**Background**

A farm machinery maker sells through agricultural dealers to spraying contractors and growers. They treat small, steep or wet fields where a tractor cannot go, and drive between fields in a van. They need a battery-powered crop-spraying quadcopter. About 2,000 a year will be made.

**Goals**

- Carry 22 litres of spray and hover fully loaded for 9 minutes.
- Spray up to 8 l/min at 3 bar through standard 110° flat-fan tips in quarter-turn caps.
- Give a peak lift of at least 1.5 times the loaded weight.
- Let one person change the tank or the battery by hand, without tools, and the battery without moving the tank. The filler opening is at least 70 mm.
- Go from transport to flight without tools or loose connections. The motors must not start while it is packed.

**Constraints**

- At most 33 kg with its battery and an empty tank, so that two people can lift it.
- Packed with its blades on, it takes at most 1.0 × 1.4 m of van floor and 650 mm of height.
- On the ground, everything except the landing gear stays 50 mm clear, for stubble.
- It lands at twice its loaded weight, with half that force sideways. A nozzle stands a 100 N push.
- It works in sun and dust from 0 to 40 °C, among pesticides, and is hosed down daily.
- Works cost is at most EUR 4,500 without the battery.
- The maker has a general metal, plastics and composites works with electronics assembly. It buys from the usual trade moulders, founders, machinists and suppliers of drives, pumps, cable and fasteners.

---

## What 22 litres asks of the rotors

At the mass limit the aircraft weighs 33 + 22 = 55 kg, or 540 N. Lift of 1.5 times that is 202 N a rotor, so I take 880 mm folding propellers rated at 213 N.

My mass budget is 27.5 kg, so 49.5 kg loaded. This sets the load cases:

- Hover: 49.5 × 9.81 / 4 = 121 N a rotor.
- Arm root at peak lift: 213 N × 0.668 m = 142 N·m on the longer, rear arms.
- Landing: 2 × 121 = 243 N up and 121 N outward on each leg.

## Fitting a two-metre aircraft into a van

The rotors stand on a 1,096 mm square. With its blades turning, the aircraft covers 1,976 mm.

| Choice | Taken | Rejected, and why |
|---|---|---|
| Packing | Folding arms | Rigid arms: 1.2 m across the motors, even without blades. Removable arms: power, data and hose couplings at every joint |
| Fold axis | Upright | Folding down: a 548 mm arm under a hinge 282 mm up needs over 260 mm more height, and 576 mm becomes over 840 |
| Tank | Dropped in from above | Slung below: filler and handle lie under the frame |
| Battery | Slid in behind the tank | On top: it must come off before the tank |
| Nozzles | A pair under each rotor | One boom: 1,372 mm between end nozzles, across a 1,220 mm long aircraft; neither fits the floor's 1,000 mm side |
| Frame | Bolted beams and plates | Moulded carbon shell: hand work that the cost aim will not carry |

The upright axis also spares the lock. Lift bends the hinge pin and its plates, while the lock sees mainly rotor torque: 11 N·m / 0.037 m = 300 N on a rear arm. With a level axis it would hold 142 / 0.037 = 3.8 kN.

The front arms leave the nose 33° forward and fold back 100°. The rear arms leave mid-body at 56° and fold back 34°, so the rear pair folds first.

## Hinges that cannot fly half locked

Each arm ends in a knuckle between 4 mm plates, 60 mm apart. The lift moment becomes 142 / 0.064 = 2.2 kN in each plate, or 69 MPa on the 8 mm pin's hole. Dowels locate the plates and carry the shear.

A sprung pin locks the arm, and its switch closes only in the last 1 mm of travel. With the arm folded, the pin lands on a shelf 2.8 mm short of home, so the motors stay disarmed.

The tubes are carbon, 40 × 36 mm. Aluminium of the same size would add about 0.75 kg over four arms. Outside the joints, the most stressed section is at the rear tubes' 8 mm antenna holes: 213 × 487 / 1,583 mm³ = 66 MPa, before the stress rise at the hole, so a drilled tube has to be bent to failure.

## Drives and their margins

| Axis | Needs | Has |
|---|---|---|
| Rotor | About 6.3 N·m in hover (estimate at the budget mass), or 6.9 at 32.2 kg, with the larger battery and 1.5 kg saved, where the motor's heat is to be tested; 11 at peak | Direct motor, 7.5 N·m rated, 11 peak; 3,300 rpm at 100 rpm/V takes 33 of 51.8 V; two 6001 bearings |
| Blade pivot | 0.135 kg × 0.21 m × (346 rad/s)² = 3.4 kN | 8 mm sleeve in double shear, 56 MPa at its thread; but about 230 in bending between hub and plate, past the yield of soft 304 (about 210), so it needs a hardened stainless steel |
| Arm fold | Moved by hand; 142 N·m of bending | Pin in two plates |
| Pump, two | 4 l/min at 3 bar = 20 W | 0.18 N·m at 3,000 rpm = 57 W |

## Liquid and battery

The tank's sump hangs between the side beams, and its wider belly rests on them. Two guide bars lead the outlet valve into a floating socket, and a sprung pin in each bar holds the tank down. The liquid's centre lies about 20 mm ahead of the rotors' centre: 216 N × 0.02 m is a trim of only 2 N a rotor.

The battery runs on ways round the same beams. Guide pilots enter before its contacts, and two bolts latch it.

## Pieces, materials and processes

| Pieces | Material | Process at this volume |
|---|---|---|
| Side, cross and leg beams | 6063-T6 | Extruded, faced to 60 mm, drilled in jigs |
| Lower deck, leg stays, hubs | 6061-T6 | Laser cut, reamed |
| Upper deck, pump carrier | 5052-H32 | Laser cut and bent |
| Hinge plates, 8,000 a year | 6061-T6 | Blanked, reamed |
| Knuckles | 6061-T6 | Extrusion slices, machined |
| Motor clamps, controller housings | A380 | Die-cast with draft, tapped |
| Legs, arm roots, nozzle hangers | PA6-GF30 | Injection moulded |
| Nose cover | ASA | Moulded, drawing forward |
| Tank | HDPE | Rotation moulded, 3 mm wall |
| Feet | EPDM | Compression moulded |
| Lamp lenses | PC | Injection moulded |

Steel sleeves carry the leg screws' preload past the plastic. Motors, controllers, propeller blades, pumps, meters, battery, radar, camera, radio and arm tubes are bought.

## Leads and hoses across a moving joint

Each tube carries two power leads, a data lead and an 8 mm hose, laid in a wave whose slack feeds the fold. Nothing is uncoupled. The battery's leads run as a close pair inside one side beam. No hose enters a beam; the rear hoses pass below and rise into the arm roots. The power and flight boards lie potted in trays, with sealed plugs on top.

## Assembly and service

1. Screw the side and cross beams, rear legs, guides and arm roots together, then add the battery socket, lower deck and leg beam.
2. Fit locks, stops, front legs, rails and upper deck.
3. Build each arm aside, slide it between its plates and pin it.
4. Draw the leads to the nose, then hang the spray plant from below.
5. Fit the boards, nose, tank and battery.

Two screws free the nose for access to the plugs of the power and flight boards. With the nose off for a front arm, or the tank out for a rear one, an E-clip frees the hinge pin.

## Check against the brief

- **22 litres:** to be tested; I estimate about 22.8 litres brimful.
- **8 l/min at 3 bar, standard tips:** eight 1 l/min tips and two 5 l/min pumps; flow to be tested. The anti-drip valves open at 0.7 bar and may take as much from the pumps' 3.5, leaving 2.8 at the tips. Softer valves or pumps for over 3.7 bar have to be chosen.
- **Lift of 1.5:** 852 N / 486 N = 1.75 on rated thrust, and 1.58 at the mass limit; to be tested.
- **9 minutes:** missed. 7.7 kW × 0.15 h takes 1.16 of 1.30 kWh at the budget mass, but 8.6 kW takes 1.29 at the 31.3 kg given next. That leaves nothing to land on, where the trade keeps about a fifth. The flight software must land the aircraft at a fifth left, so a full one hovers for only about 7 minutes: 0.8 × 1.30 kWh / 8.6 kW. A 32 Ah battery would be about 2.4 kg heavier and 26 mm deeper. It would bring the aircraft to 33.7 kg, over the mass limit, and still leave only 17%. So about 1.5 kg has to be found in the frame or in a lighter battery before it can go in: 1.32 of 1.66 kWh at 32.2 kg leaves 20%. That is a bare fifth on an estimated power, so the power must be measured at 32.2 kg and 40 °C before the battery's size is fixed.
- **33 kg:** a sum of the pieces comes to about 29.8 kg. The power leads add about 1.0 kg, and the small leads and hoses 0.5 kg. That makes 31.3 kg, over my budget but inside the limit; to be weighed. It takes all of the battery reserve. The larger battery would make it about 33.7 kg, 0.7 kg over the limit.
- **Van floor and height:** met, about 850 × 1,220 mm with blades laid back, and 576 mm high.
- **Changes by hand, 70 mm filler:** met for the 8.5 kg battery and the filler, with hand-drawn latches and a 79.6 mm opening. Not shown for a full tank: it weighs about 24 kg and is lifted at arm's length, while the usual 25 kg holds only close to the body. That lift has to be worked out, and may need grips at the tank's sides.
- **Transport to flight without tools, no start when packed:** met in layout; switches to be tested on every aircraft.
- **50 mm clearance:** met, 68 mm under nozzles and radar.
- **Landing:** to be tested. I estimate 86 MPa at a rear leg's bolt seat and 17 mm of splay at the budget mass, and about 8% more at 31.3 kg, or 10% at 32.2 kg. Those 94 MPa are close to what moist PA6-GF30 bears in the heat, and on a slope two legs can take it all, at twice the stress. So the rear legs need thicker seats and ribs, and the legs must then be dropped soaked and at 40 °C.
- **100 N on a nozzle:** to be tested. Pushed at the tip, across the nozzles' line, the hanger's stem sees about 35 MPa. The bought nozzle body's acetal stud sees about 50 (100 N × 34 mm on an 8.8 mm core) and is the weakest piece. Acetal yields at little more than that at 40 °C, and the thread is a notch, so a body with a metal stud has to be found.
- **Weather, pesticides, hosing:** to be tested.
- **EUR 4,500:** not costed; drives and mouldings have to be quoted before release. Bolted extrusions, shared hinge parts and moulded legs serve it.

Two weak spots come with the layout. Four rotors cannot hold it up if one fails, and peak thrust uses the motors' full peak torque. Keeping people clear of a fall is still missed. Before release the flight software must hold it inside a mapped field with an empty strip around it, as wide as it can travel while falling; that width has to be worked out, and may cost unsprayed edges. There is no stop button on the aircraft; the handset disarms it, and pulling the battery isolates it. But the rear blades turn only 216 mm apart around that reach, so the handset needs a guarded stop button that the radio passes straight to the motor controllers. The rotors have no brake and run on for some seconds, so nobody may reach in until all four stand still. These changes are not in the model yet: the larger battery and the 1.5 kg saving that it needs, hardened blade sleeves, softer anti-drip valves or stronger pumps, nozzle bodies with metal studs, thicker seats and ribs in the rear legs, the handset's stop button, and the flight software's field limit and landing at a fifth.

design.py (build123d, millimetres) builds the pieces and their assembly, and ends with product, the parts list, where each made piece names the folder of its shop programs. Its other words: bodies: what moves as one, the first standing still; joins: how the copies of a body hold; joints: a tree, each at 0 in the pose drawn; flexible: thin and springy; stops: copies that meet at the end of a range; cables: drawn only; order: each copy with the way it comes from, and how far; show: about six seconds of the product at work; bends: pressed aside as the other moves; carries: the load of its use; yearly: how many are made in a year; spec: the ratings, loads, sizes and flows of such a product; drives: what moves each axis; tools: tool points with their payload; balances: it walks, flies, swims or balances. Part 1 of 4:

FILE: design.py
"""Crop-spraying quadcopter with a 22 litre drop-in tank and four folding arms. The nose points to -Y."""
import math
from functools import cache

from build123d import *


# Layout
MOTOR_SPREAD = 548  # each rotor axis from the centre, in X and in Y
ARM_Z = 282
HEADING = {"front": -33, "rear": 56}  # of the +X arms, from the X axis
REACH = {"front": 548, "rear": 668}  # hinge to rotor axis, along the tube
FOLD = {"front": 100, "rear": 34}
ARMS = [("front", -1), ("front", 1), ("rear", 1), ("rear", -1)]  # rotors 1 to 4; 1 and 3 turn anticlockwise
BLADE_HEADING = [122, 58, 122, 58]
TUBE_D, TUBE_WALL = 40, 2
CLEAR = {3: 3.4, 4: 4.5, 5: 5.5}  # clearance holes by thread
LEAD_IN = 0.4
PITCH = {3: 0.5, 4: 0.7, 5: 0.8}

# Frame
BEAM_W, BEAM_H, BEAM_WALL = 20, 60, 2
BEAM_STOCK = 0.4  # faced off above and below, since the beams space the hinges' plates
RIB_H, RIB_Z = 11, 24  # solid ribs above and below, which take the screws
BAY_X = 100  # inner face of the side beams
BEAM_X = BAY_X + BEAM_W / 2
FRAME_X = BAY_X + BEAM_W
FRONT_BEAM_Y, REAR_BEAM_Y, LEG_BEAM_Y = -170, 94, -295
FRAME_END = 214  # behind the rear cross beam the side beams are the battery's rails
BEAM_TOP, BEAM_LOW = ARM_Z + BEAM_H / 2, ARM_Z - BEAM_H / 2
PLATE = 4
DECK_TOP, DECK_LOW = BEAM_TOP + PLATE, BEAM_LOW - PLATE
LEG_BEAM_Z = DECK_LOW - BEAM_H / 2

PLATE_SCREW_Y = (-152, -128)  # decks on the side beams
CROSS_SCREW_X, LEG_BEAM_SCREW_X = (-60, 0, 60), (-85, -30, 30, 85)
WAY_H, WAY_R = 32, 4.5  # cable ways in the side beams' walls; the front one runs out of the beam's end
FRONT_WAY, REAR_WAY, OUTER_WAY = (-190, -146), (74, 101.5), (-122, -68)
WEB_NOTCH = (14, 37)  # the cross beams are open channels in which the leads are laid; their webs are cut back at the corners
BEAM_PLUG, BEAM_CAP = 7, 3  # depths of the plugs in the side beams' rear and front ends
WAY_EDGING, WEB_EDGING_L = (0.8, 2), 26  # wall and lip of the strip on every edge that a lead passes
DOWEL_D, DOWEL_L, DECK_DOWEL_X, HINGE_DOWEL_Y = 6, 12, 45, (36, -24)  # dowels set the plates on the beams and take their shear
SLOT_L, SLOT_W, SLOT_R, SLOT_PILOT = 7, 6.02, 2, 5.8  # a plate has a hole for one dowel and a slot, along the line of the two, for the other
DECK_NOSE, DECK_X = -415, FRAME_X - 0.5
DECK_EDGE = [(50, DECK_NOSE), (54, -362), (100, -345), (DECK_X, -275), (DECK_X, -118), (BAY_X, -118), (BAY_X, FRONT_BEAM_Y + BEAM_W / 2)]
DECK_RADII, WINDOW_R = [4, 6, 8, 8, 3, 3, 2], 8
UPPER_WINDOW, SIDE_WINDOW, LOWER_WINDOW = (-45, 45, -243, -222), (63, 91, -326, -283), (-36, 36, -281, -190)
NOSE_POST, ACCESS_D = (84, -337), 8  # a driver reaches the lower deck's screws through the upper one
TAB_W, TAB_H = 22, 25  # the upper deck's tabs for the nose screws
HINGE_PLATE_X = BAY_X + 0.5  # it passes the guide on its way in
HINGE_PLATE_EDGE = [(HINGE_PLATE_X, -33), (195, -41), (163, 22), (138, 45), (HINGE_PLATE_X, 60)]
HINGE_SCREW_Y = (-11, 6, 23)
STAY_X, STAY_DOWEL_Y, STAY_EYE = FRAME_X + PLATE, -141, (-152, 233, 8)  # the plates that tie the front legs to the side beams
HOSE_D, HOSE_Z, CLIP_AT, CLIP_BAND = 8, 230, (-143, 218), (10, 1.2)  # a rear arm's hose runs under the side beam, in a P-clip on the stay
STAY_EDGE = [(-307, BEAM_LOW - 1), (-307, 184), (-283, 184), (-255, 218), (-232, 218), (-180, 198), (-133, 198), (-133, BEAM_TOP), (-180, BEAM_TOP), (-180, BEAM_LOW - 1)]  # (y, z)
STAY_RADII = [3, 8, 10, 12, 20, 20, 6, 3, 3, 8]
COVER_Y, COVER_H, COVER_WALL, COVER_FLANGE = (-163, -99), 16, 2, 2.5  # over the stay's dowels and the foot of the rear arm's root
GUIDE_T, GUIDE_W, GUIDE_Y, GUIDE_TOP, GUIDE_LEAD = 20, 24, 48, 314, 15  # bars that lead the tank down to its socket
PAD_D, PAD_Y = 16, (-100, 68)  # rubber pads under the tank
ROOT_FLANGE_Y, ROOT_FLANGE_T, ROOT_SCREW_Y, ROOT_GAP = (-132, -46), 2.5, (-112, -60), 1  # the rear arms' fixed roots
ROOT_PORT, ROOT_PORT_D, ROOT_PORT_SLOPE = 36, 18, 48  # the hose enters from below, so far from the root's end

# Arm hinge: X runs along the tube from the hinge, Y toward the pin
KNUCKLE_L, RING_L, RING_D, BOND = 60, 20, 48, 0.1
CHEEK_IN, CHEEK_OUT, CHEEK_Y = 21, 28.8, (-13, 40)
KNUCKLE_STOCK = 0.5  # bored out of the ring and faced off each cheek
PIN_Y, PIN_D = 31, 8
BUSH_D, BUSH_L, BUSH_FLANGE = 10, 7.5, (15, 1)
TUBE_SCREW, TUBE_SCREW_HOLE = (0, 4), 4.2  # two short screws pin the bonded tube and leave its bore free
GLUE_PORT, GLUE_ANGLE = 3, 25  # two holes in the ring
MOUTH_BORE, MOUTH_L, MOUTH_LIP = 32, 34, 2  # a bell-mouthed bush keeps the leads off the carbon
MOUTH_FLAT = TUBE_D / 2 - 0.8  # a flat on its lip sinks the gate's vestige clear of the knuckle
LOCK_ARM, LOCK_D, LOCK_TRAVEL, LOCK_THREAD = {"front": 35, "rear": 37}, 8, 8, 16  # sprung index plungers with a switch, so far from the hinge pin
LOCK_HOLE, LOCK_DEEP, LOCK_REACH = 8.1, 7.4, 62  # blind holes, clear of the glue; a front lock's knob hangs so far down, below stay and leg beam
SHELF_W, SHELF_DEEP, SHELF_Y, SHELF_R = 3, 4, (3, 22), 3.5  # a shelf in each cheek's tail, on which the lock pin holds the folded arm
LOCK_SHORT = LOCK_TRAVEL - (BEAM_H / 2 - CHEEK_OUT) - SHELF_DEEP  # there the pin stands so far short of home, and its switch stays open
PIN_HEAD, PIN_TAIL, CLIP_GROOVE = (13, 3), 4, (7, 0.95)
POST_D, POST_HOLE, POST_TOUCH = 10, 5.1, (-14, 22)  # stops, and where a rear knuckle meets them open and folded
BUFFER_D, STOP_PAST = 14, 0.5  # a knuckle meets the stop's sleeve so many degrees past its lock, and the pin drops in free of side load

# Motor mount: X runs along the tube from the rotor axis
CLAMP_L, CLAMP_H, CLAMP_WALL, CLAMP_GAP = 90, 24, 2.5, 1
CLAMP_SCREW, CLAMP_BOSS = (30, 25), 9.5
LUG_Y, LUG_H = 29, 8  # lugs that keep the halves at their angle while the drive unit is changed
LEAD_HOLE, LEAD_BUSH_L = 22, 9  # leads go up through it, the hose down
DRIVE_LEADS = {"power": (1.5, 3.4), "bus": (-5, 0), "lamp": (7.3, 0)}  # (x, y) where the controller's own leads leave its potting
PHASE_PLUG, PHASE_PITCH, PHASE_Z = (14, 30, 36), 8, 11  # the motor's plug as x of its back, its face and its socket's end; its height over the base
CASE_X, CASE_W, CASE_H, CASE_R, CASE_WALL, BASE_T = (-88, 44), 62, 22, 6, 2.2, 2
DOME_X, DOME_H, CASE_SCREW_X = -58, 40, -52
WEEP_D, WEEP_X, WEEP_Y = 6, -15, 24  # holes in the base, beside the controller, let out the water that runs in through the motor
MOTOR_D, MOTOR_H, MOTOR_PCD, PHASE_X, PHASE_HOLE = 104, 38, 40, -27, 20
MOTOR_Z = CLAMP_H + BASE_T + CASE_H
BEARING, BEARING_Z = (12, 28, 8), (6, 21)  # 6001
HUB_D, HUB_T, HUB_PCD, HUB_PILOT = 44, 6, 31, 10
HUB_PLATE_W, HUB_PLATE_T, PIVOT_HOLE = 19, 3, 8.1  # close on the sleeves, so that the plate shares the blades' pull
SLEEVE_D, SLEEVE_FIT, SLEEVE_HEAD, SLEEVE_THREAD = 8, 0.03, (11, 1), 13  # a blade's pivot, pressed into the hub from below
ROOT_ROOM, WASHER_T = 10, 1.6  # between hub and plate
LAMP_D, LAMP_RIM, LAMP_DOME, LAMP_SPIGOT, LAMP_WALL, LAMP_FACETS = 42, 4, 13, 9, 2, 16
LAMP_BOARD_D, BOARD_T, BOARD_R = 31, 1.6, 3
ANTENNA_AT = 487  # from the rotor axis
SPINDLE = [(7.5, -50), (23, -20), (26, 0), (24.5, 20), (15, 50), (14.5, 64)]  # the antenna clamp's (radius, height)
SPINDLE_WALL, SPINDLE_SCREWS = 2.2, [(9, 28), (7.5, -27.5)]
SPINDLE_PAD, PAD_TOP, PAD_RIM = (-13, 13, -12, 20), 28, 4.5  # a raised pad with a sunk panel on each half
ANTENNA_D, ANTENNA_TOP, WHIP_D, WHIP_END = 22, 102, 7, -160
COAX_BENDS, COAX_STEP, COAX_Y, COAX_SWING = 7, 17, -5, 9  # the wave in an antenna's lead that gives it slack for folding

# Nozzle hanger, its heights from the middle of its fork
FLANGE_D, FLANGE_T, FLANGE_PCD = 48, 4, 40
STEM_D, STEM_BORE, STEM_TOP, STEM_END, STEM_BOSS = 20, 14.2, 76, -27, 22.5
FORK_SLOPE, NOZZLE_X, FORK_BLEND, STUB_BLEND = 25, 138, 2, 1
BRANCH_D, BRANCH_BORE, BRANCH_PAST = 18, 12.9, 15
FORK_HUB, FORK_ARM, FORK_L = 23.6, (22.6, 22), 36  # the stem is moulded over the branches' roots
BRANCH_RIBS, CORE_FLAT, CORE_DRAFT = (16, 21, 26), (2.8, 9.6, -14.5), 0.6  # ribs on a root melt into the stem and seal it; the flat that shuts its bore, as x, top and foot
STUB_D, STUB_BORE, STUB_END = 16, 9, -80
BODY_D, BODY_NECK, BODY_L, BODY_NUT = 17, 5, 21, (14, 4)  # a quarter-turn nozzle body of the Quick TeeJet kind, set by its flats and locked by a nut
BAYONET_D, BAYONET_R, BAYONET_Z, BAYONET_DETENT = 4, 11.3, 6, 0.3  # its two lugs, which clock the cap
NOZZLE_GASKET, NOZZLE_SQUEEZE, NOZZLE_TIP = 2.5, 0.5, 13
FAN_OFFSET = 10  # each fan stands so many degrees off the X axis, and passes behind the next
SPUR_Z = 24
INLET_L, INLET_DEEP = 19, 16  # the hose's push-in cartridge

# Legs: stations (front y, front z, rear y, rear z) from head to foot; faces as (x, z); ribs from (y, z) to (y, z)
LEG_WALL, LEG_DRAFT, LEG_EDGE = 3, 1, 3
LEG_INSIDE, NOTCH_LEAN = 1, 5  # radius of the pockets' corners; the rail's notch flares, as a lead-in and for the mould's shut-off
FOOT_X, FOOT_Y = 224, 306
PEG_X, PEG_Y = 24, 30
PEG_OUT, PEG_IN = FOOT_X + PEG_X / 2, FOOT_X - PEG_X / 2
FOOT_SIZE, FOOT_SOLE = (36, 44, 18), 4
RAIL_D, RAIL_WALL, RAIL_Z, RAIL_L = 16, 1.5, 28, 630
RAIL_SLEEVE = (6, 14)  # carries the screw's pull across the tube
RAIL_X = PEG_OUT - LEG_WALL - RAIL_D / 2
REAR_LEG_BOLT_Y = (146, 204)  # the second has no screw above
REAR_LEG_LAP = (104, 140, 246, 332)  # a flange ahead of the head, as y and z from and to
LEG_SEAT, LEG_WELL = 4, 12.6  # under and round the screw heads
LIMITER_D, LIMITER_FLANGE = 8, (12, 1)  # steel sleeves carry the screws' preload through the plastic
LEGS = {
    "front": dict(
        stations=[(-326, 251, -264, 251), (-346, 196, -282, 176), (-364, 150, -310, 134), (-344, 94, -301, 88), (-321, 42, -291, 42), (-321, FOOT_SOLE, -291, FOOT_SOLE)],
        outside=[(128, 272), (199, 152), (PEG_OUT, 46), (PEG_OUT, -20)],
        inside=[(STAY_X, 272), (STAY_X, 180), (160, 132), (PEG_IN, 46), (PEG_IN, -20)],
        ribs=[(-337, 219, -272, 219), (-350, 186, -291, 163), (-363, 143, -310, 134), (-348, 106, -304, 106), (-335, 74, -298, 77)],
        bolts=[(LEG_BEAM_Y, LEG_BEAM_Z + z) for z in (RIB_Z, -RIB_Z)], seat=STAY_X, end=-1, flank=LEG_WALL, rib=1.8),
    "rear": dict(  # 36 deep under the beam, and braced against twisting by a zigzag of ribs
        stations=[(132, 334, 178, 329), (132, 242, 228, 266), (168, 236, 250, 230), (234, 166, 292, 160), (292, 94, 336, 88), (291, 42, 321, 42), (291, FOOT_SOLE, 321, FOOT_SOLE)],
        outside=[(127, 350), (151, 258), (217, 96), (PEG_OUT, 46), (PEG_OUT, -20)],
        inside=[(FRAME_X, 350), (FRAME_X, 240), (188, 92), (PEG_IN, 46), (PEG_IN, -20)],
        ribs=[(132, 306, 197, 306), (152, 306, 204, 258), (132, 258, 232, 258), (204, 258, 171, 233), (204, 258, 260, 214), (260, 214, 204, 198), (204, 198, 288, 166), (288, 166, 252, 144), (252, 144, 316, 121), (316, 121, 290, 96),
              (290, 96, 331, 74), (331, 74, 291, 52)],
        bolts=[(y, ARM_Z + z) for y in REAR_LEG_BOLT_Y for z in (-RIB_Z, RIB_Z)][:3], seat=FRAME_X, end=1, flank=3.6, rib=2.2),
}

# Nose: rows of y, crown z, ridge (x, z), valley (x, z), knee (x, z), shoulder z
NOSE_WALL = 2.5
NOSE_INSIDE = NOSE_WALL / 2  # radius of its inside corners
NOSE_ROWS = [
    (-456, 347, (50, 342), (60, 331), (84, 329), 323),
    (-398, 378, (55, 372), (64, 354), (88, 348), 337),
    (-340, 400, (60, 392), (69, 370), (93, 362), 349),
    (-282, 416, (66, 407), (76, 383), (98, 374), 361),
    (-224, 428, (72, 418), (83, 395), (103, 385), 373),
    (-166, 436, (78, 426), (90, 404), (108, 394), 383),
]
NOSE_RADII = (7, 60, 5, 6, 200)  # shoulder, knee, valley, ridge, crown
NOSE_CHANNEL = [(-335, 73, 85, 372.5), (-295, 78, 85, 373.5), (-160, 95, 101, 396)]  # toward the back each valley sinks: y, its floor from x to x, z
CHANNEL_H, CHANNEL_SIDES = 12, (15, 55)
NOSE_SIDE, NOSE_TAPER = (153, -183), 8  # a point of the flank, and its angle in plan
NOSE_FRONT, NOSE_RAKE = (-446, 343), 13
NOSE_CORNER, NOSE_CHAMFER = 55, 36
NOSE_CHINE, NOSE_TUCK, NOSE_EDGE = 300, 8, 4
NOSE_RIM = [(-470, 246), (-348, 250), (-320, 305), (-272, 313), (-150, 320)]  # (y, z), with the arch over the front arm
NOSE_BACK = [(78, -218), (100, -205), (148, -182), (165, -182)]  # (x, y) of the edge against the tank
SCOOP, SCOOP_FLOOR = [(59, 326), (110, 319), (102, 258), (59, 256)], -372
NOSE_SCREW_Y, NOSE_SCREW_Z = -214, 330
LEDGE_X = 30  # ribs that take the upper deck's front edge

# Tank: blocks inside its rounded edges, each a point (y, z) in it, a plan, two heights and facets through three points of the +X side
TANK_WALL, TANK_EDGE, HANDLE_R = 3, 10, 13
TANK_SEAT, TANK_FLOOR = 321, 122
SEAT_IN, FLOOR_IN = TANK_SEAT + TANK_EDGE, TANK_FLOOR + TANK_EDGE
NECK_Y, NECK_D, NECK_TOP = 108, 105, 568
NECK_L, NECK_BORE, NECK_SPIGOT, NECK_THREAD = 22, 95, 7, 16  # the threaded ring under the cap
COLLAR_TOP, COLLAR_EDGE = NECK_TOP - NECK_L, 4
COLLAR_HOLE, NECK_PLAY, NECK_WALL = 86, 0.2, 3  # routed in the collar's flat top, for the neck's spigot
TANK_PLAN = [(98, -192), (143, -170), (152, -60), (142, 70), (120, 162), (60, 196)]
TANK_DECK = [(90, 0, 466), (150, 0, 448), (90, 100, 468)]
TANK_BLOCKS = {
    "belly": ((0, 400), TANK_PLAN, SEAT_IN, 470, [TANK_DECK, [(98, -192, 383), (143, -170, 372), (150, -80, 448)], [(0, -192, 389), (1, -192, 389), (0, -100, 462)],
                                                  [(146, 28, 0), (106, 70, 0), (106, 70, 1)], [(0, 70, 0), (1, 70, 0), (0, 70, 1)]]),
    "back": ((50, 440), TANK_PLAN, 376, 470, [TANK_DECK, [(0, -20, 0), (1, -20, 0), (0, -20, 1)], [(0, 80, 402), (1, 80, 402), (0, 165, 438)]]),
    "hump": ((170, 480), TANK_PLAN, 456, 526, [[(136, 104, 456), (70, 96, 470), (118, 152, 504)], [(116, 160, 503), (58, 192, 524), (66, 140, 518)]]),
    "spine": ((0, 400), [(20, -206), (66, -203), (70, -40)], SEAT_IN + 3, 470, [[(66, -203, 411), (20, -206, 418), (66, -122, 470)]]),
    "step": ((0, 400), [(86, -196), (87, -60)], SEAT_IN + 6, 463, [[(86, -196, 392), (0, -196, 392), (86, -116, 466)]]),
    "foot": ((-125, 470), [(16, -186), (30, -80)], 425, 505,  # blends the handle into the slope and the deck
             [[(4, -182, 428), (1, -108, 522), (18, -116, 464)], [(0, -182, 428), (1, -182, 428), (0, -108, 522)], [(0, -124, 499), (1, -124, 499), (0, -104, 464)]]),
    "plinth": ((110, 480), [(30, 34), (66, 52), (72, 130), (40, 168)], 460, 517, [[(0, 34, 460), (1, 34, 460), (0, 52, 517)], [(30, 34, 460), (66, 52, 460), (23, 50, 517)], [(66, 52, 460), (72, 130, 460), (50, 66, 517)]]),
    "sump": ((0, 250), [(68, -148), (88, -128), (88, 72)], FLOOR_IN, 345, [[(0, -148, 168), (1, -148, 168), (0, 22, FLOOR_IN)]]),
}
TANK_VALLEYS = [(0, 325, 4), (325, 450, 0), (490, 523, 4), (523, 600, 4)]  # heights and outer radius: seat, body, handle and collar
HANDLE = [(-182, 428), (-108, 522), (32, 528), (52, 496)]  # (y, z) of its centre line
OUTLET_Y, OUTLET_D, VALVE_D, VALVE_L, FUNNEL = 48, 22, 20, 21, 4.5
GROOVE_PLAY, GROOVE_LIP = 0.8, (94.5, 6)  # round each guide; where its sides curve out, and their radius
GROOVE_ROWS = [(TANK_FLOOR - 1, 10, 0.4), (TANK_FLOOR + 5, 4, 0.4), (150, 0, 0), (TANK_SEAT - 1, 0, 1)]  # height, flare, and how many walls higher the inner face lies
CATCH_Z, CATCH_D, CATCH_TRAVEL, CATCH_THREAD = 228, 6, 6, 12  # an index plunger in each guide holds the tank down
POCKET_D, POCKET_PLAY = 9, 0.5  # for its pin
CAP_D, CAP_H, CAP_WALL, CAP_PITCH = 132, 31, 2.5, 4
CAP_FLUTES, FLUTE_R, FLUTE_DEEP = 16, 40, 0.6
VENT_STEM, VENT_HOLES, VENT_HOLE, VENT_PCD = 4, 6, 4, 18
UMBRELLA_D = 28  # inside the cap, over the air holes
CAP_SKIRT, CAP_RELIEF = 18, 6  # from the sealing face to the thread's two ends
GASKET, GASKET_D, GASKET_SEAT = 3, 101, (100, 2)  # closed-cell foam; the seat's rim stops the squeeze at a third

# Blades: rows of radius from the pivot, leading edge, chord, pitch angle, thickness
BLADE_PIVOT, ROOT_R, ROOT_T = 32, 11.5, 6.1
BLADE_SWING, BLADE_RANGE = 90, (-90, 108)  # folded; back and forward until the root meets a hub screw
BLADE_PARK = {"front": 190, "rear": 180}  # from the arm's outward way
BLADE_ROWS = [(14, 11.2, 22.6, 0, 5.8), (42, 17, 36, 7, 6.2), (70, 22, 70, 16, 6.8), (98, 25, 95, 20, 7), (126, 26, 97, 20, 6.8), (154, 26, 92, 19, 6.4), (182, 26, 86, 18, 6), (210, 26, 81, 17, 5.6),
              (238, 25, 75, 16, 5.2), (266, 25, 70, 15, 4.7), (294, 24, 64, 14, 4.2), (322, 24, 59, 13, 3.7), (350, 23, 53, 12, 3.2), (378, 23, 48, 11, 2.7), (406, 22, 42, 10, 2.2)]

# Spray plant under the frame
CARRIER_T, CARRIER_Y, CARRIER_Z = 3, -184.5, 95  # front of the web, top of the floor
CARRIER_W, CARRIER_SCREW = 108, (CROSS_SCREW_X[-1], FRONT_BEAM_Y)
PUMP, PUMP_Z, PUMP_SCREWS = (68, -216), 122, [(x, z) for x in (-18, 18) for z in (28, 54)]
METER, METER_Z = (21, -200), 150
PORT_Z, SOCKET_SCREW_X = 103, 25
RADAR_Y, RADAR_SIZE, RADAR_SCREWS, RADAR_SEAT = -156, (130, 86, 24), [(x, y) for x in (-42, 42) for y in (-8, 30)], 6
CAMERA_Y, CAMERA_SCREW_X = -396, 18

# Electrics
# Each board lies parts down in a tray, under a layer of potting that only its sealed plugs pass
TRAY_WALL, TRAY_FLOOR, TRAY_LEDGE, TRAY_SEAT, TRAY_PLAY, TRAY_DRAFT = 1.8, 2.5, 1.2, 14, 0.2, 0.6
POTTING, EAR_R, BREATHER_D = 4, 4.5, 3
BOARD_FACE = TRAY_SEAT + BOARD_T
POWER_Y, POWER_SIZE, POWER_EARS = -291, (110, 76), (52.5, 45.5)
POWER_PLUGS = {"battery": (11, 10), "rear": (35, 24), "front": (34, -4), "rear bus": (21, -10), "front bus": (46, -17), "pump": (40, -30)}  # on both sides
LONE_PLUGS = {"battery bus": (0, -10), "radio": (-22, -23), "link": (0, -29)}
PLUG_SIZES = {"Arm plug": (25, 13, 36), "Bus plug": (8.5, 11, 20), "Pump plug": (13, 10, 20), "Link plug": (12.6, 12, 20), "Lamp plug": (8, 7, 20)}  # with their sockets; the small ones are JST JWPF
ARM_PITCH, ARM_HOLE, ARM_LATCH = 11, 5, (8, 3)  # an arm's plug: its poles, their holes, and its latch's width and depth
POLE_D, POLE_H, POLE_BARREL = 19, 26, (14, 18, 17)  # the battery's plugs; their barrel's diameter, length and height
POLE_PINS, POLE_PITCH, POLE_HOLE = 5, 2.54, 1.5  # a battery post has five rows of five pins
FLIGHT_Y, FLIGHT_SIZE, FLIGHT_EARS, FLIGHT_LINK = -369, (66, 60), (41, 18), (0, 19)
DAMPER_D, DAMPER_H, DAMPER_WALL = 14, 16, 0.8  # the 66 g flight module floats at 20 Hz upright and 9 Hz sideways, under the rotors' 32
FLIGHT_Z = DECK_TOP + DAMPER_H
RADIO_Y, RADIO_SIZE, RADIO_SCREWS = -348, (70, 56, 20), [(x, y) for x in (-26, 26) for y in (-18, 18)]
COMPASS_AT, COMPASS_SIZE = (-328, 120), (24, 18, 8)  # (y, z) inside the left front leg, far from the heavy currents

# Battery
BATTERY_Y, BATTERY_Z = (REAR_BEAM_Y + BEAM_W / 2, 196), (98, 384)
BATTERY_GRIP, BATTERY_PULL = (140, 399), (222, 368)  # (y, z) of the handles on top and behind
WAY_PLAY, WAY_FLARE = 0.4, 15  # its ways round the side beams
LATCH_Y, LATCH_Z, LATCH_D, LATCH_HOLE, LATCH_PLAY, LATCH_TRAVEL = 175, 340, 8, 9, 0.3, 7  # two sprung bolts that drop into the side beams
SOCKET_FLANGE, SOCKET_SCREW_SPAN, SOCKET_SEAL = (66, 29, 3), 28, (62, 18, 5)  # half width, half height and thickness
SEAL_WIDE, SEAL_SQUEEZE = 8, 1.5


# Helpers
UP, DOWN = Vector(0, 0, 1), Vector(0, 0, -1)
BASE = (Align.CENTER, Align.CENTER, Align.MIN)
HANG = (Align.CENTER, Align.CENTER, Align.MAX)


def tan(angle):
    return math.tan(math.radians(angle))


def polar(radius, angle):
    return Vector(radius * math.cos(math.radians(angle)), radius * math.sin(math.radians(angle)))


def both_sides(half):
    """A closed outline from its +X half."""
    return [*half, *((-x, y) for x, y in half[::-1] if x)]


def inset(points, by):
    """A polygon with each side moved inward."""
    pts = [Vector(*p) for p in points]
    turn = math.copysign(1, sum(a.cross(b).Z for a, b in zip(pts, pts[1:] + pts[:1])))
    out = []
    for a, b, c in zip(pts[-1:] + pts, pts, pts[1:] + pts[:1]):
        m, n = (Vector(0, 0, turn).cross(d).normalized() for d in (b - a, c - b))
        out.append(tuple(b + (m + n) * (by / (1 + m.dot(n))))[:2])
    return out


def outline(points, radii=0):
    """A face with these corners, rounded by one radius or by one each."""
    pts = [Vector(*p) for p in points]
    radii = radii if isinstance(radii, (list, tuple)) else [radii] * len(pts)
    corners = []
    for a, b, c, r in zip(pts[-1:] + pts, pts, pts[1:] + pts[:1], radii):
        u, v = (a - b).normalized(), (c - b).normalized()
        half = math.acos(u.dot(v)) / 2
        corners.append((b + u * (r / math.tan(half)), b + (u + v).normalized() * (r / math.sin(half) - r), b + v * (r / math.tan(half))) if r else (b,))
    edges = []
    for here, ahead in zip(corners, corners[1:] + corners[:1]):
        edges += [Edge.make_three_point_arc(*here)] if len(here) > 1 else []
        edges.append(Edge.make_line(here[-1], ahead[0]))
    return Face(Wire(edges))


def rectangle(x0, x1, y0, y1):
    return [(x0, y0), (x1, y0), (x1, y1), (x0, y1)]


def prism(plane, points, start, end, draft=0, radius=0, true_at=None):
    """The outline drawn on the plane, from start to end along its normal and narrowing that way by the draft."""
    datum = start if true_at is None else true_at
    faces = [plane.offset(h) * outline(inset(points, (h - datum) * tan(draft)), radius and radius - (h - datum) * tan(draft)) for h in (start, end)]
    with BuildPart(mode=Mode.PRIVATE) as solid:
        loft(faces, ruled=True) if draft else extrude(faces[0], end - start, dir=plane.z_dir)
    return solid.part


def turned(profile, plane=Plane.XY, radii=0):
    """A profile of (radius, height) revolved about the plane's normal."""
    return Solid.revolve(plane * (Plane.XZ * outline(profile, radii)), 360, Axis(plane.origin, plane.z_dir))


def peg(at, way, d, length, draft=0):
    """A round bar or hole from a point, narrowing along its way by the draft."""
    plane = Plane(origin=at, z_dir=way)
    return Solid.make_cone(d / 2, d / 2 - length * tan(draft), length, plane) if draft else Solid.make_cylinder(d / 2, length, plane)


def cut(*tools):
    add(list(tools), mode=Mode.SUBTRACT)


def creases(solid, steeper_than=76, ridges=False):
    """The edges where two faces meet in a sharp valley, or in a sharp ridge."""
    sides, found = {}, []
    for face in solid.faces():
        for edge in face.edges():
            sides.setdefault(edge, []).append(face)
    for edge, faces in sides.items():
        a, b = faces[0].normal_at(edge @ 0.5), faces[-1].normal_at(edge @ 0.5)
        if a.get_angle(b) > steeper_than and solid.is_inside(edge @ 0.5 + (a - b) * 0.2) != ridges:
            found.append(edge)
    return found


def along(profile, z):
    """The x of a face given as (x, z) from the top down."""
    (x0, z0), (x1, z1) = next(pair for pair in zip(profile, profile[1:]) if pair[1][1] <= z)
    return x0 + (x1 - x0) * (z - z0) / (z1 - z0)


# Nose
def flank_x(y):
    return NOSE_SIDE[0] + (y - NOSE_SIDE[1]) * tan(NOSE_TAPER)


def nose_screw(side, wall=0.0):
    """Where a side screw meets the flank, and the way out."""
    out = polar(1, -NOSE_TAPER)
    at = Vector(flank_x(NOSE_SCREW_Y), NOSE_SCREW_Y, NOSE_SCREW_Z) - out * wall
    return Vector(side * at.X, at.Y, at.Z), Vector(side * out.X, out.Y)


def nose_channel(wall=0.0):
    inner, outer = (CHANNEL_H * tan(angle) for angle in CHANNEL_SIDES)
    with BuildPart(mode=Mode.PRIVATE) as channel:
        loft([Plane.XZ.offset(-y) * outline(inset([(x0 - inner, z + CHANNEL_H), (x0, z), (x1, z), (x1 + outer, z + CHANNEL_H)], -wall), [0, 2 + wall, 2 + wall, 0]) for y, x0, x1, z in NOSE_CHANNEL], ruled=True)
    return channel.part


@cache
def nose_body(wall=0.0):
    """The closed nose, or with a wall the room in it."""
    sections = []
    for y, crown, ridge, valley, knee, shoulder in NOSE_ROWS:
        half = [(flank_x(y), 200 - 2 * wall), (flank_x(y), shoulder), knee, valley, ridge, (0, crown)]
        radii = [0, *(r + wall * way for r, way in zip(NOSE_RADII, (-1, 1, 1, -1, -1)))]
        sections.append(Plane.XZ.offset(-y) * outline(inset(both_sides(half), wall), radii + radii[-2::-1]))
    front = Plane(origin=(0, *NOSE_FRONT), z_dir=(0, -1, -tan(NOSE_RAKE)))
    facets = [front]
    for side in (1, -1):
        corner, flank = polar(1, NOSE_CHAMFER - 90), polar(1, -NOSE_TAPER)
        facets.append(Plane(origin=(side * NOSE_CORNER, *NOSE_FRONT), z_dir=(side * corner.X, corner.Y, -tan(NOSE_RAKE))))
        facets.append(Plane(origin=(side * NOSE_SIDE[0], NOSE_SIDE[1], NOSE_CHINE), z_dir=(side * flank.X, flank.Y, -tan(NOSE_TUCK))))
    with BuildPart(mode=Mode.PRIVATE) as nose:
        loft(sections)
        for facet in facets:
            split(bisect_by=facet.offset(-wall), keep=Keep.BOTTOM)
        flats = lambda: [f for f in nose.faces().filter_by(GeomType.PLANE) if f.normal_at().Y < -0.5]
        fillet([e for f in flats() for e in f.edges() if e.center().Z > 210], NOSE_EDGE - wall)
        for side in (1, -1):
            with BuildPart(mode=Mode.SUBTRACT) as scoop:
                add(prism(Plane.XZ, inset([(side * x, z) for x, z in SCOOP], -wall), -SCOOP_FLOOR - wall, 470, -2, 5 + wall, true_at=420))
                fillet(scoop.edges().group_by(Axis.Y)[-1], NOSE_INSIDE + wall)
        if wall:
            fillet([e for f in flats() for mouth in f.inner_wires() for e in mouth.edges()], NOSE_INSIDE)
        channel = nose_channel(wall)
        cut(channel, channel.mirror(Plane.YZ))
        if wall:
            fillet([e for e in creases(nose.part, 30, ridges=True) if NOSE_CHANNEL[0][0] < e.center().Y < NOSE_ROWS[-1][0] - 1 and e.center().Z > NOSE_FRONT[1]], NOSE_INSIDE)
    return nose.part


@cache
def nose_trim():
    """What is left off the closed nose: all below the rim and behind the back edge."""
    with BuildPart(mode=Mode.PRIVATE) as trim:
        add(prism(Plane.YZ, [*((y, z + (y > -400)) for y, z in NOSE_RIM), (-150, 150), (-470, 150)], -200, 200))
        add(prism(Plane.XY, both_sides([*NOSE_BACK, (NOSE_BACK[-1][0], -140)]), 160, 460))
    return trim.part


@cache
def nose_ledges():
    """Two ribs behind the front wall, forked over the upper deck."""
    with BuildPart(mode=Mode.PRIVATE) as ledges:
        for x in (LEDGE_X, -LEDGE_X):
            add(prism(Plane.XZ, rectangle(x - 0.7, x + 0.7, BEAM_TOP - 10, DECK_TOP + 10), -DECK_NOSE - 8, 450, -0.6))
        cut(prism(Plane.XZ, rectangle(-50, 50, BEAM_TOP - 0.2, DECK_TOP + 0.2), -DECK_NOSE - 10, -DECK_NOSE, 1, true_at=-DECK_NOSE))
    return ledges.part


@cache
def nose_hollow():
    with BuildPart(mode=Mode.PRIVATE) as room:
        add(nose_body(NOSE_WALL))
        cut(nose_ledges())
        front = room.faces().filter_by(GeomType.PLANE).sort_by_distance((0, *NOSE_FRONT))[0]
        fillet([e for root in front.inner_wires() for e in root.edges()], NOSE_INSIDE / 2)
    return room.part.fuse(nose_trim())


def make_nose():
    with BuildPart() as nose:
        add(nose_body())
        cut(nose_hollow())
        for side in (1, -1):
            at, out = nose_screw(side)
            cut(peg(at + out, -out, CLEAR[4], 6))
    return nose.part


# Tank
def tank_groove(wall=0.0):
    """The +X guide's groove, flared at its mouth, and the pocket for the plunger's pin."""
    floor, half, (lip, radius) = BAY_X - GUIDE_T - GROOVE_PLAY, GUIDE_W / 2 + GROOVE_PLAY, GROOVE_LIP
    edge = [(floor, half), (lip, half + 0.3), (lip + 10, half + 15)]
    edge += [(x, -y) for x, y in edge[::-1]]
    radii = [2 + wall, radius - wall, 0]
    deep, r = CATCH_TRAVEL + 1, POCKET_D / 2 + wall
    with BuildPart(mode=Mode.PRIVATE) as groove:
        loft([Pos(0, GUIDE_Y, z + wall * rise) * outline(inset(edge, -wall - flare), radii + radii[::-1]) for z, flare, rise in GROOVE_ROWS], ruled=True)
        fillet([e for e in groove.edges().group_by(Axis.Z)[-1] if e.center().X < lip + 8], 1.5 + wall)
        add(turned([(0, -1), (r + 0.1, -1), (r - 0.1, deep), (0, deep)], Plane((floor - wall, GUIDE_Y, CATCH_Z + (POCKET_D - CATCH_D) / 2 - POCKET_PLAY), z_dir=(-1, 0, 0)), [0, 0, 1 + wall, 0]))
    return groove.part


@cache
def tank_body(wall=0.0):
    """The closed tank, or with a wall the room in it."""
    with BuildPart(mode=Mode.PRIVATE) as tank:
        for heart, plan, low, high, facets in TANK_BLOCKS.values():
            with BuildPart():
                add(prism(Plane.XY, both_sides(plan), low, high))
                for points in facets:
                    for side in (1, -1) if (Vector(points[1]) - points[0]).cross(Vector(points[2]) - points[0]).X else (1,):
                        a, b, c = (Vector(side * x, y, z) for x, y, z in points)
                        split(bisect_by=Plane(a, z_dir=(b - a).cross(c - a)), keep=Keep.TOP if (Vector(0, *heart) - a).dot((b - a).cross(c - a)) > 0 else Keep.BOTTOM)
                offset(amount=TANK_EDGE - wall, kind=Kind.ARC)
        with BuildLine(Plane.YZ) as grip:
            FilletPolyline(*HANDLE, radius=20)
        with BuildSketch(Plane(origin=grip.line @ 0, z_dir=grip.line % 0)) as section:
            Circle(HANDLE_R - wall)
        sweep(section.sketch, grip.line)
        add(turned(rectangle(0, NECK_D / 2 - wall, 500, COLLAR_TOP - wall), Plane((0, NECK_Y, 0)), [0, 0, COLLAR_EDGE - wall, 0]))
        for low, high, radius in TANK_VALLEYS:
            if radius + wall:
                fillet([e for e in creases(tank.part) if low < (e @ 0.5).Z < high], radius + wall)
        groove = tank_groove(wall)
        cut(groove, groove.mirror(Plane.YZ))
    return tank.part


def make_tank():
    with BuildPart() as tank:
        add(tank_body())
        cut(tank_body(TANK_WALL))
        cut(peg((0, NECK_Y, COLLAR_TOP + 1), DOWN, COLLAR_HOLE, 6), peg((0, OUTLET_Y, TANK_FLOOR - 1), UP, OUTLET_D, 6))
    return tank.part


def make_neck():
    """Origin on the flange that is spin-welded to the flat top of the tank's collar."""
    r, bore, spigot = NECK_D / 2, NECK_BORE / 2, COLLAR_HOLE / 2 - NECK_PLAY
    with BuildPart() as neck:
        add(turned([(spigot - NECK_WALL, -NECK_SPIGOT), (spigot - 1, -NECK_SPIGOT), (spigot - 0.1, 1 - NECK_SPIGOT), (spigot, 0), (r, 0), (r, NECK_L - 1), (r - 1, NECK_L), (bore, NECK_L), (bore - 0.3, NECK_WALL),
                    (spigot - NECK_WALL + 0.2, NECK_WALL)], radii=[*[0] * 8, 1.5, 2]))
    return neck.part


def make_cap():
    """Origin on the sealing face. A threaded skirt inside the grip ring."""
    rim, neck, w, low, (seat, deep) = CAP_D / 2, NECK_D / 2, CAP_WALL, CAP_WALL - CAP_H, GASKET_SEAT
    with BuildPart() as cap:
        add(turned([(VENT_STEM / 2, 0), (VENT_STEM / 2 + 0.03, w), (rim - 5, w), (rim - 4.4, -3), (rim - 0.5, -5), (rim, low), (rim - w + 0.3, low), (rim - w - 0.5, -7), (rim - 6.6, -5), (rim - 7.2, 0),
                    (neck + 3.5, 0), (neck + 3.2, -CAP_SKIRT), (neck, -CAP_SKIRT), (neck, -deep), (seat / 2, -deep), (seat / 2, 0)], radii=[0, 0, 2, 0, 2, *[0] * 11]))
        with PolarLocations(VENT_PCD / 2, VENT_HOLES):
            cut(peg((0, 0, 0), UP, VENT_HOLE, w, -1))
        with PolarLocations(rim + FLUTE_R, CAP_FLUTES):
            cut(peg((0.15, 0, low), UP, 2 * FLUTE_R, CAP_H, -math.degrees(math.atan((FLUTE_DEEP + 0.65) / (CAP_H - 7.5)))))
    return cap.part


def make_gasket():
    with BuildPart() as gasket:
        with BuildSketch():
            Circle(GASKET_D / 2)
            Circle(NECK_BORE / 2 - 2, mode=Mode.SUBTRACT)
        extrude(amount=GASKET)
    return gasket.part


# Legs
def leg_slab(face, wall=0.0, radius=0):
    """All that lies inboard of one of a leg's faces."""
    corners = inset([*face, (60, face[-1][1]), (60, face[0][1])], wall)
    with BuildPart(mode=Mode.PRIVATE) as slab:
        extrude(Plane.XZ * outline(corners, [0, *[radius] * (len(face) - 2), 0, 0, 0]), 500, both=True)
    return slab.part


@cache
def leg_body(kind):
    """The +X leg before it is hollowed."""
    leg = LEGS[kind]
    edge = [r[:2] for r in leg["stations"]] + [r[2:] for r in leg["stations"][::-1]]
    outside = leg_slab(leg["outside"], radius=25)
    with BuildPart(mode=Mode.PRIVATE) as body:
        add(prism(Plane.YZ, edge, 100, 250, LEG_DRAFT, 5, true_at=FOOT_X))
        add(outside, mode=Mode.INTERSECT)
        skin = [f for f in body.faces() if f.normal_at().X > 0.5]
        fillet([e for e in body.edges() if sum(e in f.edges() for f in skin) == 1], LEG_EDGE)
        add([peg((leg["seat"] - 1, y, z), (1, 0, 0), LEG_WELL + 5, LEG_SEAT + 1, LEG_DRAFT) for y, z in leg["bolts"]])
        if kind == "rear":
            add(prism(Plane.YZ, rectangle(*REAR_LEG_LAP), FRAME_X, FRAME_X + LEG_SEAT, LEG_DRAFT, 5))
        cut(leg_slab(leg["inside"]))
    return body.part


@cache
def leg_pockets(kind):
    """The pockets between the ribs, open toward the aircraft. Each is drawn small and grown, which rounds all its corners."""
    leg, r = LEGS[kind], LEG_INSIDE
    rows = leg["stations"]
    edge = [row[:2] for row in rows] + [row[2:] for row in rows[::-1]]
    with BuildPart(mode=Mode.PRIVATE) as room:
        add(prism(Plane.YZ, inset(edge, leg["flank"] + r), 105, 245, LEG_DRAFT, 2, true_at=FOOT_X))
        add(leg_slab(leg["outside"], LEG_WALL + r, 22 - r), mode=Mode.INTERSECT)
        cut(leg_slab(leg["inside"], 2 * r, 10))
        for a, b in ((Vector(rib[:2]), Vector(rib[2:])) for rib in leg["ribs"]):
            across = Vector(0, 0, 1).cross(b - a).normalized() * (leg["rib"] / 2 + r)
            rib = [tuple(p)[:2] for p in (a + across, b + across, b - across, a - across)]
            cut(prism(Plane.YZ, rib, 104, 246, -0.5, true_at=along(leg["outside"], (a.Y + b.Y) / 2)))
        for y, z in leg["bolts"]:
            cut(Plane.YZ * peg((y, z, leg["seat"] - 4), UP, LEG_WELL + 5 + 2 * r, 90, -LEG_DRAFT))
    return [offset(pocket, r, kind=Kind.ARC, mode=Mode.PRIVATE) for pocket in room.solids()]


def rail_notch(kind):
    """Through the flank above the foot, open toward the aircraft."""
    leg, r = LEGS[kind], RAIL_D / 2 + 0.05
    start = polar(r, 90 - NOTCH_LEAN)
    mouth = start + polar(20, 180 - NOTCH_LEAN)
    with BuildPart(mode=Mode.PRIVATE) as notch:
        with BuildSketch(Plane.XZ.offset(-leg["end"] * (FOOT_Y - PEG_Y / 2))), Locations((RAIL_X, RAIL_Z)):
            Circle(r)
            Polygon((start.X, start.Y), (mouth.X, mouth.Y), (mouth.X, -mouth.Y), (start.X, -start.Y), align=None)
        extrude(amount=leg["flank"] + LEG_INSIDE + 1, both=True)
    return notch.part


def leg_holes(kind):
    """Wells and holes for the screws, formed from outside."""
    leg = LEGS[kind]
    r = LIMITER_D / 2 + 0.05
    wells = [turned([(0, -0.5), (r, -0.5), (r + 0.05, LEG_SEAT), (LEG_WELL / 2, LEG_SEAT), (LEG_WELL / 2 + 70 * tan(LEG_DRAFT), 74), (0, 74)], Plane((leg["seat"], y, z), z_dir=(1, 0, 0))) for y, z in leg["bolts"]]
    return [*wells, peg((PEG_OUT - LEG_WALL - 0.5, leg["end"] * FOOT_Y, RAIL_Z), (1, 0, 0), CLEAR[4], 5, -1)]


def leg_of(kind, side):
    """The aircraft's left is +X."""
    with BuildPart() as leg:
        add(leg_body(kind))
        cut(*leg_pockets(kind))
        cut(rail_notch(kind), *leg_holes(kind))
        if side < 0:
            mirror(about=Plane.YZ, mode=Mode.REPLACE)
    return leg.part


def make_left_front_leg():
    return leg_of("front", 1)


def make_left_rear_leg():
    return leg_of("rear", 1)


def make_right_front_leg():
    return leg_of("front", -1)


def make_right_rear_leg():
    return leg_of("rear", -1)


def make_foot():
    x, y, h = FOOT_SIZE
    with BuildPart() as foot:
        add(prism(Plane.XY, rectangle(-x / 2, x / 2, -y / 2, y / 2), 0, h, 2, 6))
        chamfer(foot.edges().group_by(Axis.Z)[-1], 2.5)
        fillet(foot.edges().group_by(Axis.Z)[0], 2)
        cut(prism(Plane.XY, inset(rectangle(-PEG_X / 2, PEG_X / 2, -PEG_Y / 2, PEG_Y / 2), 0.2), FOOT_SOLE, h + 1, radius=1))
    return foot.part


RAIL_HOLES = [((way * RAIL_D / 2, y, 0), (-way, 0, 0), d, RAIL_D / 4, "clear") for way, d in ((1, CLEAR[4]), (-1, RAIL_SLEEVE[0] + 0.2)) for y in (FOOT_Y, -FOOT_Y)]


def make_rail():
    """Along Y; the screws come from +X, the sleeves from -X."""
    with BuildPart() as rail:
        Cylinder(RAIL_D / 2, RAIL_L, rotation=(90, 0, 0))
        Cylinder(RAIL_D / 2 - RAIL_WALL, RAIL_L, rotation=(90, 0, 0), mode=Mode.SUBTRACT)
        cut(*bores(RAIL_HOLES))
    return rail.part


# Blade
def aerofoil(x, lead, chord, pitch, thick, hand):
    """A blade's section at x; it moves toward +Y times hand."""
    back, up = Vector(0, -hand * math.cos(math.radians(pitch)), -math.sin(math.radians(pitch))), Vector(0, -hand * math.sin(math.radians(pitch)), math.cos(math.radians(pitch)))
    nose = Vector(x, hand * lead, ROOT_T / 2 + 0.3 * lead * tan(pitch))
    spots = [(1, 0.08), (0.7, 0.32), (0.35, 0.5), (0.1, 0.38)]
    camber = lambda u: pitch / 130 * chord * u * (1 - u)
    skin = [nose + back * (u * chord) + up * (camber(u) + t * thick) for u, t in [*spots, (0, 0), *((u, -t) for u, t in spots[::-1])]]
    return Face(Wire([Edge.make_spline(skin, parameters=[0, 3, 6.5, 9, 10.5, 12, 14.5, 18, 21]), Edge.make_line(skin[-1], skin[0])]))


def make_blade(hand):
    """Origin on the pivot, under the root. Hand 1 turns anticlockwise."""
    with BuildPart() as blade:
        loft([aerofoil(*row, hand) for row in BLADE_ROWS])
        with BuildSketch():
            Circle(ROOT_R)
            Rectangle(BLADE_ROWS[0][0] + 4, 2 * ROOT_R, align=(Align.MIN, Align.CENTER))
        extrude(amount=ROOT_T)
        Hole(PIVOT_HOLE / 2)
    return blade.part


# Where the arms stand
def rotor_axis(kind, side=1):
    return Vector(side * MOTOR_SPREAD, math.copysign(MOTOR_SPREAD, HEADING[kind]), ARM_Z)


def hinge_point(kind, x, y, side=1, turned_by=0):
    """A point of the knuckle in plan, with the arm open or folded so far."""
    pin = rotor_axis(kind) - polar(REACH[kind], HEADING[kind]) + polar(PIN_Y, HEADING[kind] + 90)
    spot = pin + polar(x, HEADING[kind] + turned_by) + polar(y - PIN_Y, HEADING[kind] + turned_by + 90)
    return side * spot.X, spot.Y


def lock_point(kind):
    """Where the lock pin enters the open knuckle; when the arm is folded, the same pin stands on the shelf in the knuckle's tail."""
    behind = math.degrees(math.acos(-(KNUCKLE_L / 2 - SHELF_W + LOCK_D / 2 + 0.1) / LOCK_ARM[kind]))
    return tuple(Vector(0, PIN_Y) + polar(LOCK_ARM[kind], FOLD[kind] - behind))[:2]


# One post stops a front arm both ways; a rear arm has one for open and one for folded
SWING = {kind: (-STOP_PAST, angle + STOP_PAST) for kind, angle in FOLD.items()}
POST_Y = CHEEK_Y[1] + BUFFER_D / 2
FRONT_STOP = hinge_point("front", (POST_Y - PIN_Y) * tan(FOLD["front"] / 2 + STOP_PAST), POST_Y, turned_by=SWING["front"][1])
REAR_STOPS = [hinge_point("rear", x, POST_Y, turned_by=angle) for x, angle in zip(POST_TOUCH, SWING["rear"])]


def pair(*points):
    """The points and their mirror images in X."""
    return [(side * p[0], *p[1:]) for p in points for side in (1, -1)]


def corners(x, y, centre_y=0):
    return [(a, centre_y + b) for a in (x, -x) for b in (y, -y)]


def bores(holes):
    """Drilled holes from a table of (mouth, way, diameter, depth, kind); a tapped hole keeps its drill's end."""
    out = []
    for at, way, d, depth, kind in holes:
        plane, r = Plane(origin=at, z_dir=way), d / 2
        if kind == "tapped blind":
            core, end = r - PITCH[d] / 2, depth + 3 * PITCH[d]
            out.append(turned([(0, 0), (r, 0), (r, depth), (core, depth), (core, end), (0, end + 0.6 * core)], plane))
        elif kind == "chamfer":
            out.append(turned([(0, 0), (r + depth, 0), (r - depth, 2 * depth), (0, 2 * depth)], plane))
        else:
            sink = {"reamed": LEAD_IN, "blind": LEAD_IN, "tapped sunk": 1.25 * r}.get(kind)
            mouth = [(r + sink, 0), (r, sink)] if sink else [(r, 0)]
            out.append(turned([(0, 0), *mouth, (r, depth), (0, depth + 0.6 * r * (kind == "blind"))], plane))
    return out

# Frame
VOID_X, RIB_IN = BEAM_W / 2 - BEAM_WALL, BEAM_H / 2 - RIB_H
BEAM_VOID = rectangle(-VOID_X, VOID_X, -RIB_IN, RIB_IN)
BEAM_RADII = 1.5, 1
SIDE_BEAM_Y = FRONT_BEAM_Y - BEAM_W / 2, FRAME_END
SIDE_BEAM_HOLES = [
    *(((BEAM_W / 2, y, z), (-1, 0, 0), CLEAR[5], BEAM_W, "clear") for y in (FRONT_BEAM_Y, GUIDE_Y, REAR_BEAM_Y) for z in (RIB_Z, -RIB_Z)),
    *(((BEAM_W / 2, y, z), (-1, 0, 0), d, BEAM_W, "tapped") for d, row in ((4, ROOT_SCREW_Y), (5, REAR_LEG_BOLT_Y)) for y in row for z in (RIB_Z, -RIB_Z)),
    *(((BEAM_W / 2, STAY_DOWEL_Y, z), (-1, 0, 0), DOWEL_D, BEAM_W, "reamed") for z in (RIB_Z, -RIB_Z)),
    *(((0, y, way * BEAM_H / 2), (0, 0, -way), d, RIB_H, kind) for d, kind, row in ((5, "tapped", PLATE_SCREW_Y + HINGE_SCREW_Y), (DOWEL_D, "reamed", HINGE_DOWEL_Y), (LATCH_HOLE, "clear", [LATCH_Y])) for y in row for way in (1, -1)),
]


def cross_holes(half, screws, faces):
    return [*(((way * half, 0, z), (-way, 0, 0), 5, 19, "tapped blind") for way in (1, -1) for z in (RIB_Z, -RIB_Z)),
            *(((x, 0, way * BEAM_H / 2), (0, 0, -way), 5, RIB_H, "tapped") for x in screws for way in faces)]


CROSS_BEAM_HOLES = [
    *cross_holes(BAY_X, CROSS_SCREW_X, (1, -1)),
    *(((x, 0, way * BEAM_H / 2), (0, 0, -way), DOWEL_D, RIB_H, "reamed") for x in (DECK_DOWEL_X, -DECK_DOWEL_X) for way in (1, -1)),
    *(((x, -BEAM_W / 2, z), (0, 1, 0), 4, 10, "tapped blind") for x, z in corners(SOCKET_SCREW_SPAN, RIB_Z)),
]
LEG_BEAM_HOLES = cross_holes(FRAME_X, LEG_BEAM_SCREW_X, (1,))


@cache
def beam_section(channel=False):
    """As extruded; a channel is open toward -X."""
    edge = rectangle(-BEAM_W / 2, BEAM_W / 2, -BEAM_H / 2 - BEAM_STOCK, BEAM_H / 2 + BEAM_STOCK)
    outer, inner = BEAM_RADII
    if channel:
        return outline([*edge, (-BEAM_W / 2, RIB_IN), (VOID_X, RIB_IN), (VOID_X, -RIB_IN), (-BEAM_W / 2, -RIB_IN)], [*[outer] * 5, inner, inner, outer])
    return (outline(edge, outer) - outline(BEAM_VOID, inner)).face()


def beam(plane, start, end, channel=False):
    """A length of extrusion, faced to its height."""
    with BuildPart(mode=Mode.PRIVATE) as length:
        extrude(plane.offset(start) * beam_section(channel), end - start, dir=plane.z_dir)
        split(bisect_by=Plane.XY.offset(BEAM_H / 2), keep=Keep.BOTTOM)
        split(bisect_by=Plane.XY.offset(-BEAM_H / 2))
    return length.part


def cable_way(start, end, high=WAY_H):
    return rectangle(start, end, -high / 2, high / 2)


def make_side_beam():
    """Along Y; +X is its outer face."""
    with BuildPart() as side:
        add(beam(Plane.XZ, -SIDE_BEAM_Y[1], -SIDE_BEAM_Y[0]))
        cut(*(prism(Plane.YZ, cable_way(*way), -BEAM_W, 0, radius=WAY_R) for way in (FRONT_WAY, REAR_WAY)))
        cut(prism(Plane.YZ, cable_way(*OUTER_WAY), 0, BEAM_W, radius=WAY_R))
        cut(*bores(SIDE_BEAM_HOLES))
    return side.part


WEB_END = BAY_X - WEB_NOTCH[0]
WEB_WAYS = [(-BAY_X - 10, -WEB_END), (WEB_END, BAY_X + 10)]


def make_cross_beam():
    """Along X; its web is toward +Y."""
    with BuildPart() as cross:
        add(beam(Plane.YZ, -BAY_X, BAY_X, channel=True))
        cut(*(prism(Plane.XZ, cable_way(*way, WEB_NOTCH[1]), -BEAM_W, 0, radius=WAY_R) for way in WEB_WAYS))
        cut(*bores(CROSS_BEAM_HOLES))
    return cross.part


def make_leg_beam():
    with BuildPart() as cross:
        add(beam(Plane.YZ, -FRAME_X, FRAME_X))
        cut(*bores(LEG_BEAM_HOLES))
    return cross.part


def plate_holes(points, d, kind, thickness=PLATE):
    return [((x, y, thickness), (0, 0, -1), d, thickness, kind) for x, y in points]


def dowel_holes(dowels):
    """The first dowel's hole, and the pilot of the second one's slot."""
    return [*plate_holes(dowels[:1], DOWEL_D, "reamed"), *plate_holes(dowels[1:], SLOT_PILOT, "clear")]


def slot_size(dowels):
    """In X and in Y."""
    return (SLOT_W, SLOT_L) if dowels[0][0] == dowels[1][0] else (SLOT_L, SLOT_W)


def dowel_slot(dowels):
    (x, y), (wide, long) = dowels[1], slot_size(dowels)
    return prism(Plane.XY, rectangle(x - wide / 2, x + wide / 2, y - long / 2, y + long / 2), 0, PLATE, radius=SLOT_R)


DECK_SCREWS = [*pair(*((BEAM_X, y) for y in PLATE_SCREW_Y)), *((x, FRONT_BEAM_Y) for x in CROSS_SCREW_X)]
FRONT_POSTS = pair(FRONT_STOP, NOSE_POST)
DECK_DOWELS = pair((DECK_DOWEL_X, FRONT_BEAM_Y))
DECK_HOLES = [*plate_holes(DECK_SCREWS + pair(NOSE_POST), CLEAR[5], "cut"), *plate_holes(pair(FRONT_STOP), POST_HOLE, "clear"),
              *plate_holes(pair(hinge_point("front", 0, PIN_Y)), PIN_D, "reamed"), *dowel_holes(DECK_DOWELS)]
LOWER_DECK_HOLES = [
    *DECK_HOLES,
    *plate_holes([(x, LEG_BEAM_Y) for x in LEG_BEAM_SCREW_X], CLEAR[5], "cut"),
    *plate_holes([*pair((CAMERA_SCREW_X, CAMERA_Y)), *((x, RADIO_Y + y) for x, y in RADIO_SCREWS)], CLEAR[4], "cut"),
    *plate_holes(pair(hinge_point("front", *lock_point("front"))), LOCK_THREAD, "tapped fine"),
]
UPPER_DECK_HOLES = [
    *DECK_HOLES,
    *plate_holes(corners(*POWER_EARS, POWER_Y) + corners(*FLIGHT_EARS, FLIGHT_Y), 3, "tapped"),
    *plate_holes(pair((CAMERA_SCREW_X, CAMERA_Y)), ACCESS_D, "cut"),
]
UPPER_WINDOWS = [rectangle(*UPPER_WINDOW), *([(side * x, y) for x, y in rectangle(*SIDE_WINDOW)][::side] for side in (1, -1))]
TAB_HOLES = [(*nose_screw(side, NOSE_WALL + PLATE), 4, PLATE, "tapped") for side in (1, -1)]
TAB_BEND = PLATE  # inside radius


def tab_point(inboard, along_flank):
    """A point in plan, from the outer face of the +X tab."""
    at, out = nose_screw(1, NOSE_WALL + inboard)
    return tuple(at + UP.cross(out) * along_flank)[:2]


def upper_deck_edge(inboard):
    """The upper deck's +X half, its ear ending so far inboard of the tab's outer face."""
    ear = [tab_point(back, way * TAB_W / 2) for back, way in ((18, -1), (inboard, -1), (inboard, 1), (18, 1))]
    return [*DECK_EDGE[:4], *ear, (DECK_X, ear[-1][1] + 16), *DECK_EDGE[4:]], [*DECK_RADII[:4], 6, 0, 0, 6, 8, *DECK_RADII[4:]]


def make_lower_deck():
    with BuildPart() as deck:
        with BuildSketch():
            add(outline(both_sides(DECK_EDGE), DECK_RADII + DECK_RADII[::-1]))
            add(outline(rectangle(*LOWER_WINDOW), WINDOW_R), mode=Mode.SUBTRACT)
        extrude(amount=PLATE)
        cut(*bores(LOWER_DECK_HOLES), dowel_slot(DECK_DOWELS))
    return deck.part


def make_upper_deck():
    edge, radii = upper_deck_edge(PLATE + TAB_BEND)
    with BuildPart() as deck:
        with BuildSketch():
            add(outline(both_sides(edge), radii + radii[::-1]))
            add([outline(window, WINDOW_R) for window in UPPER_WINDOWS], mode=Mode.SUBTRACT)
        extrude(amount=PLATE)
        for side in (1, -1):
            at, out = nose_screw(side, NOSE_WALL)
            bend = PLATE + TAB_BEND
            with BuildSketch(Plane((at.X, at.Y, 0), x_dir=out, z_dir=out.cross(UP))):
                add(outline([(-bend - 1, 0), (0, 0), (0, TAB_H), (-PLATE, TAB_H), (-PLATE, PLATE), (-bend - 1, PLATE)], [0, bend, 0, 0, TAB_BEND, 0]))
            extrude(amount=TAB_W / 2, both=True)
        cut(*bores(UPPER_DECK_HOLES), dowel_slot(DECK_DOWELS), *bores([(at - UP * BEAM_TOP, *rest) for at, *rest in TAB_HOLES]))
    return deck.part


HINGE_PLATE_SCREWS = [(BEAM_X, y) for y in HINGE_SCREW_Y]
HINGE_DOWELS = [(BEAM_X, y) for y in HINGE_DOWEL_Y]
HINGE_PLATE_HOLES = [*plate_holes(HINGE_PLATE_SCREWS, CLEAR[5], "cut"), *dowel_holes(HINGE_DOWELS), *plate_holes([hinge_point("rear", 0, PIN_Y)], PIN_D, "reamed"),
                     *plate_holes(REAR_STOPS, POST_HOLE, "clear"), *plate_holes([hinge_point("rear", *lock_point("rear"))], LOCK_THREAD, "tapped fine")]
HINGE_PLATE_RADII = [3, 13, 12, 10, 3]


def make_hinge_plate():
    with BuildPart() as plate:
        extrude(outline(HINGE_PLATE_EDGE, HINGE_PLATE_RADII), PLATE, dir=UP)
        cut(*bores(HINGE_PLATE_HOLES), dowel_slot(HINGE_DOWELS))
    return plate.part


RIBS = (ARM_Z + RIB_Z, ARM_Z - RIB_Z)
STAY_DOWELS = [(STAY_DOWEL_Y, z) for z in RIBS]
STAY_HOLES = [*plate_holes([*LEGS["front"]["bolts"], *((FRONT_BEAM_Y, z) for z in RIBS)], CLEAR[5], "cut"), *plate_holes([STAY_EYE[:2]], STAY_EYE[2], "cut"),
              *plate_holes([CLIP_AT], 4, "tapped"), *dowel_holes(STAY_DOWELS)]


def make_leg_stay():
    """Flat; its X and Y are the aircraft's Y and Z."""
    with BuildPart() as stay:
        extrude(outline(STAY_EDGE, STAY_RADII), PLATE, dir=UP)
        cut(*bores(STAY_HOLES), dowel_slot(STAY_DOWELS))
    return stay.part
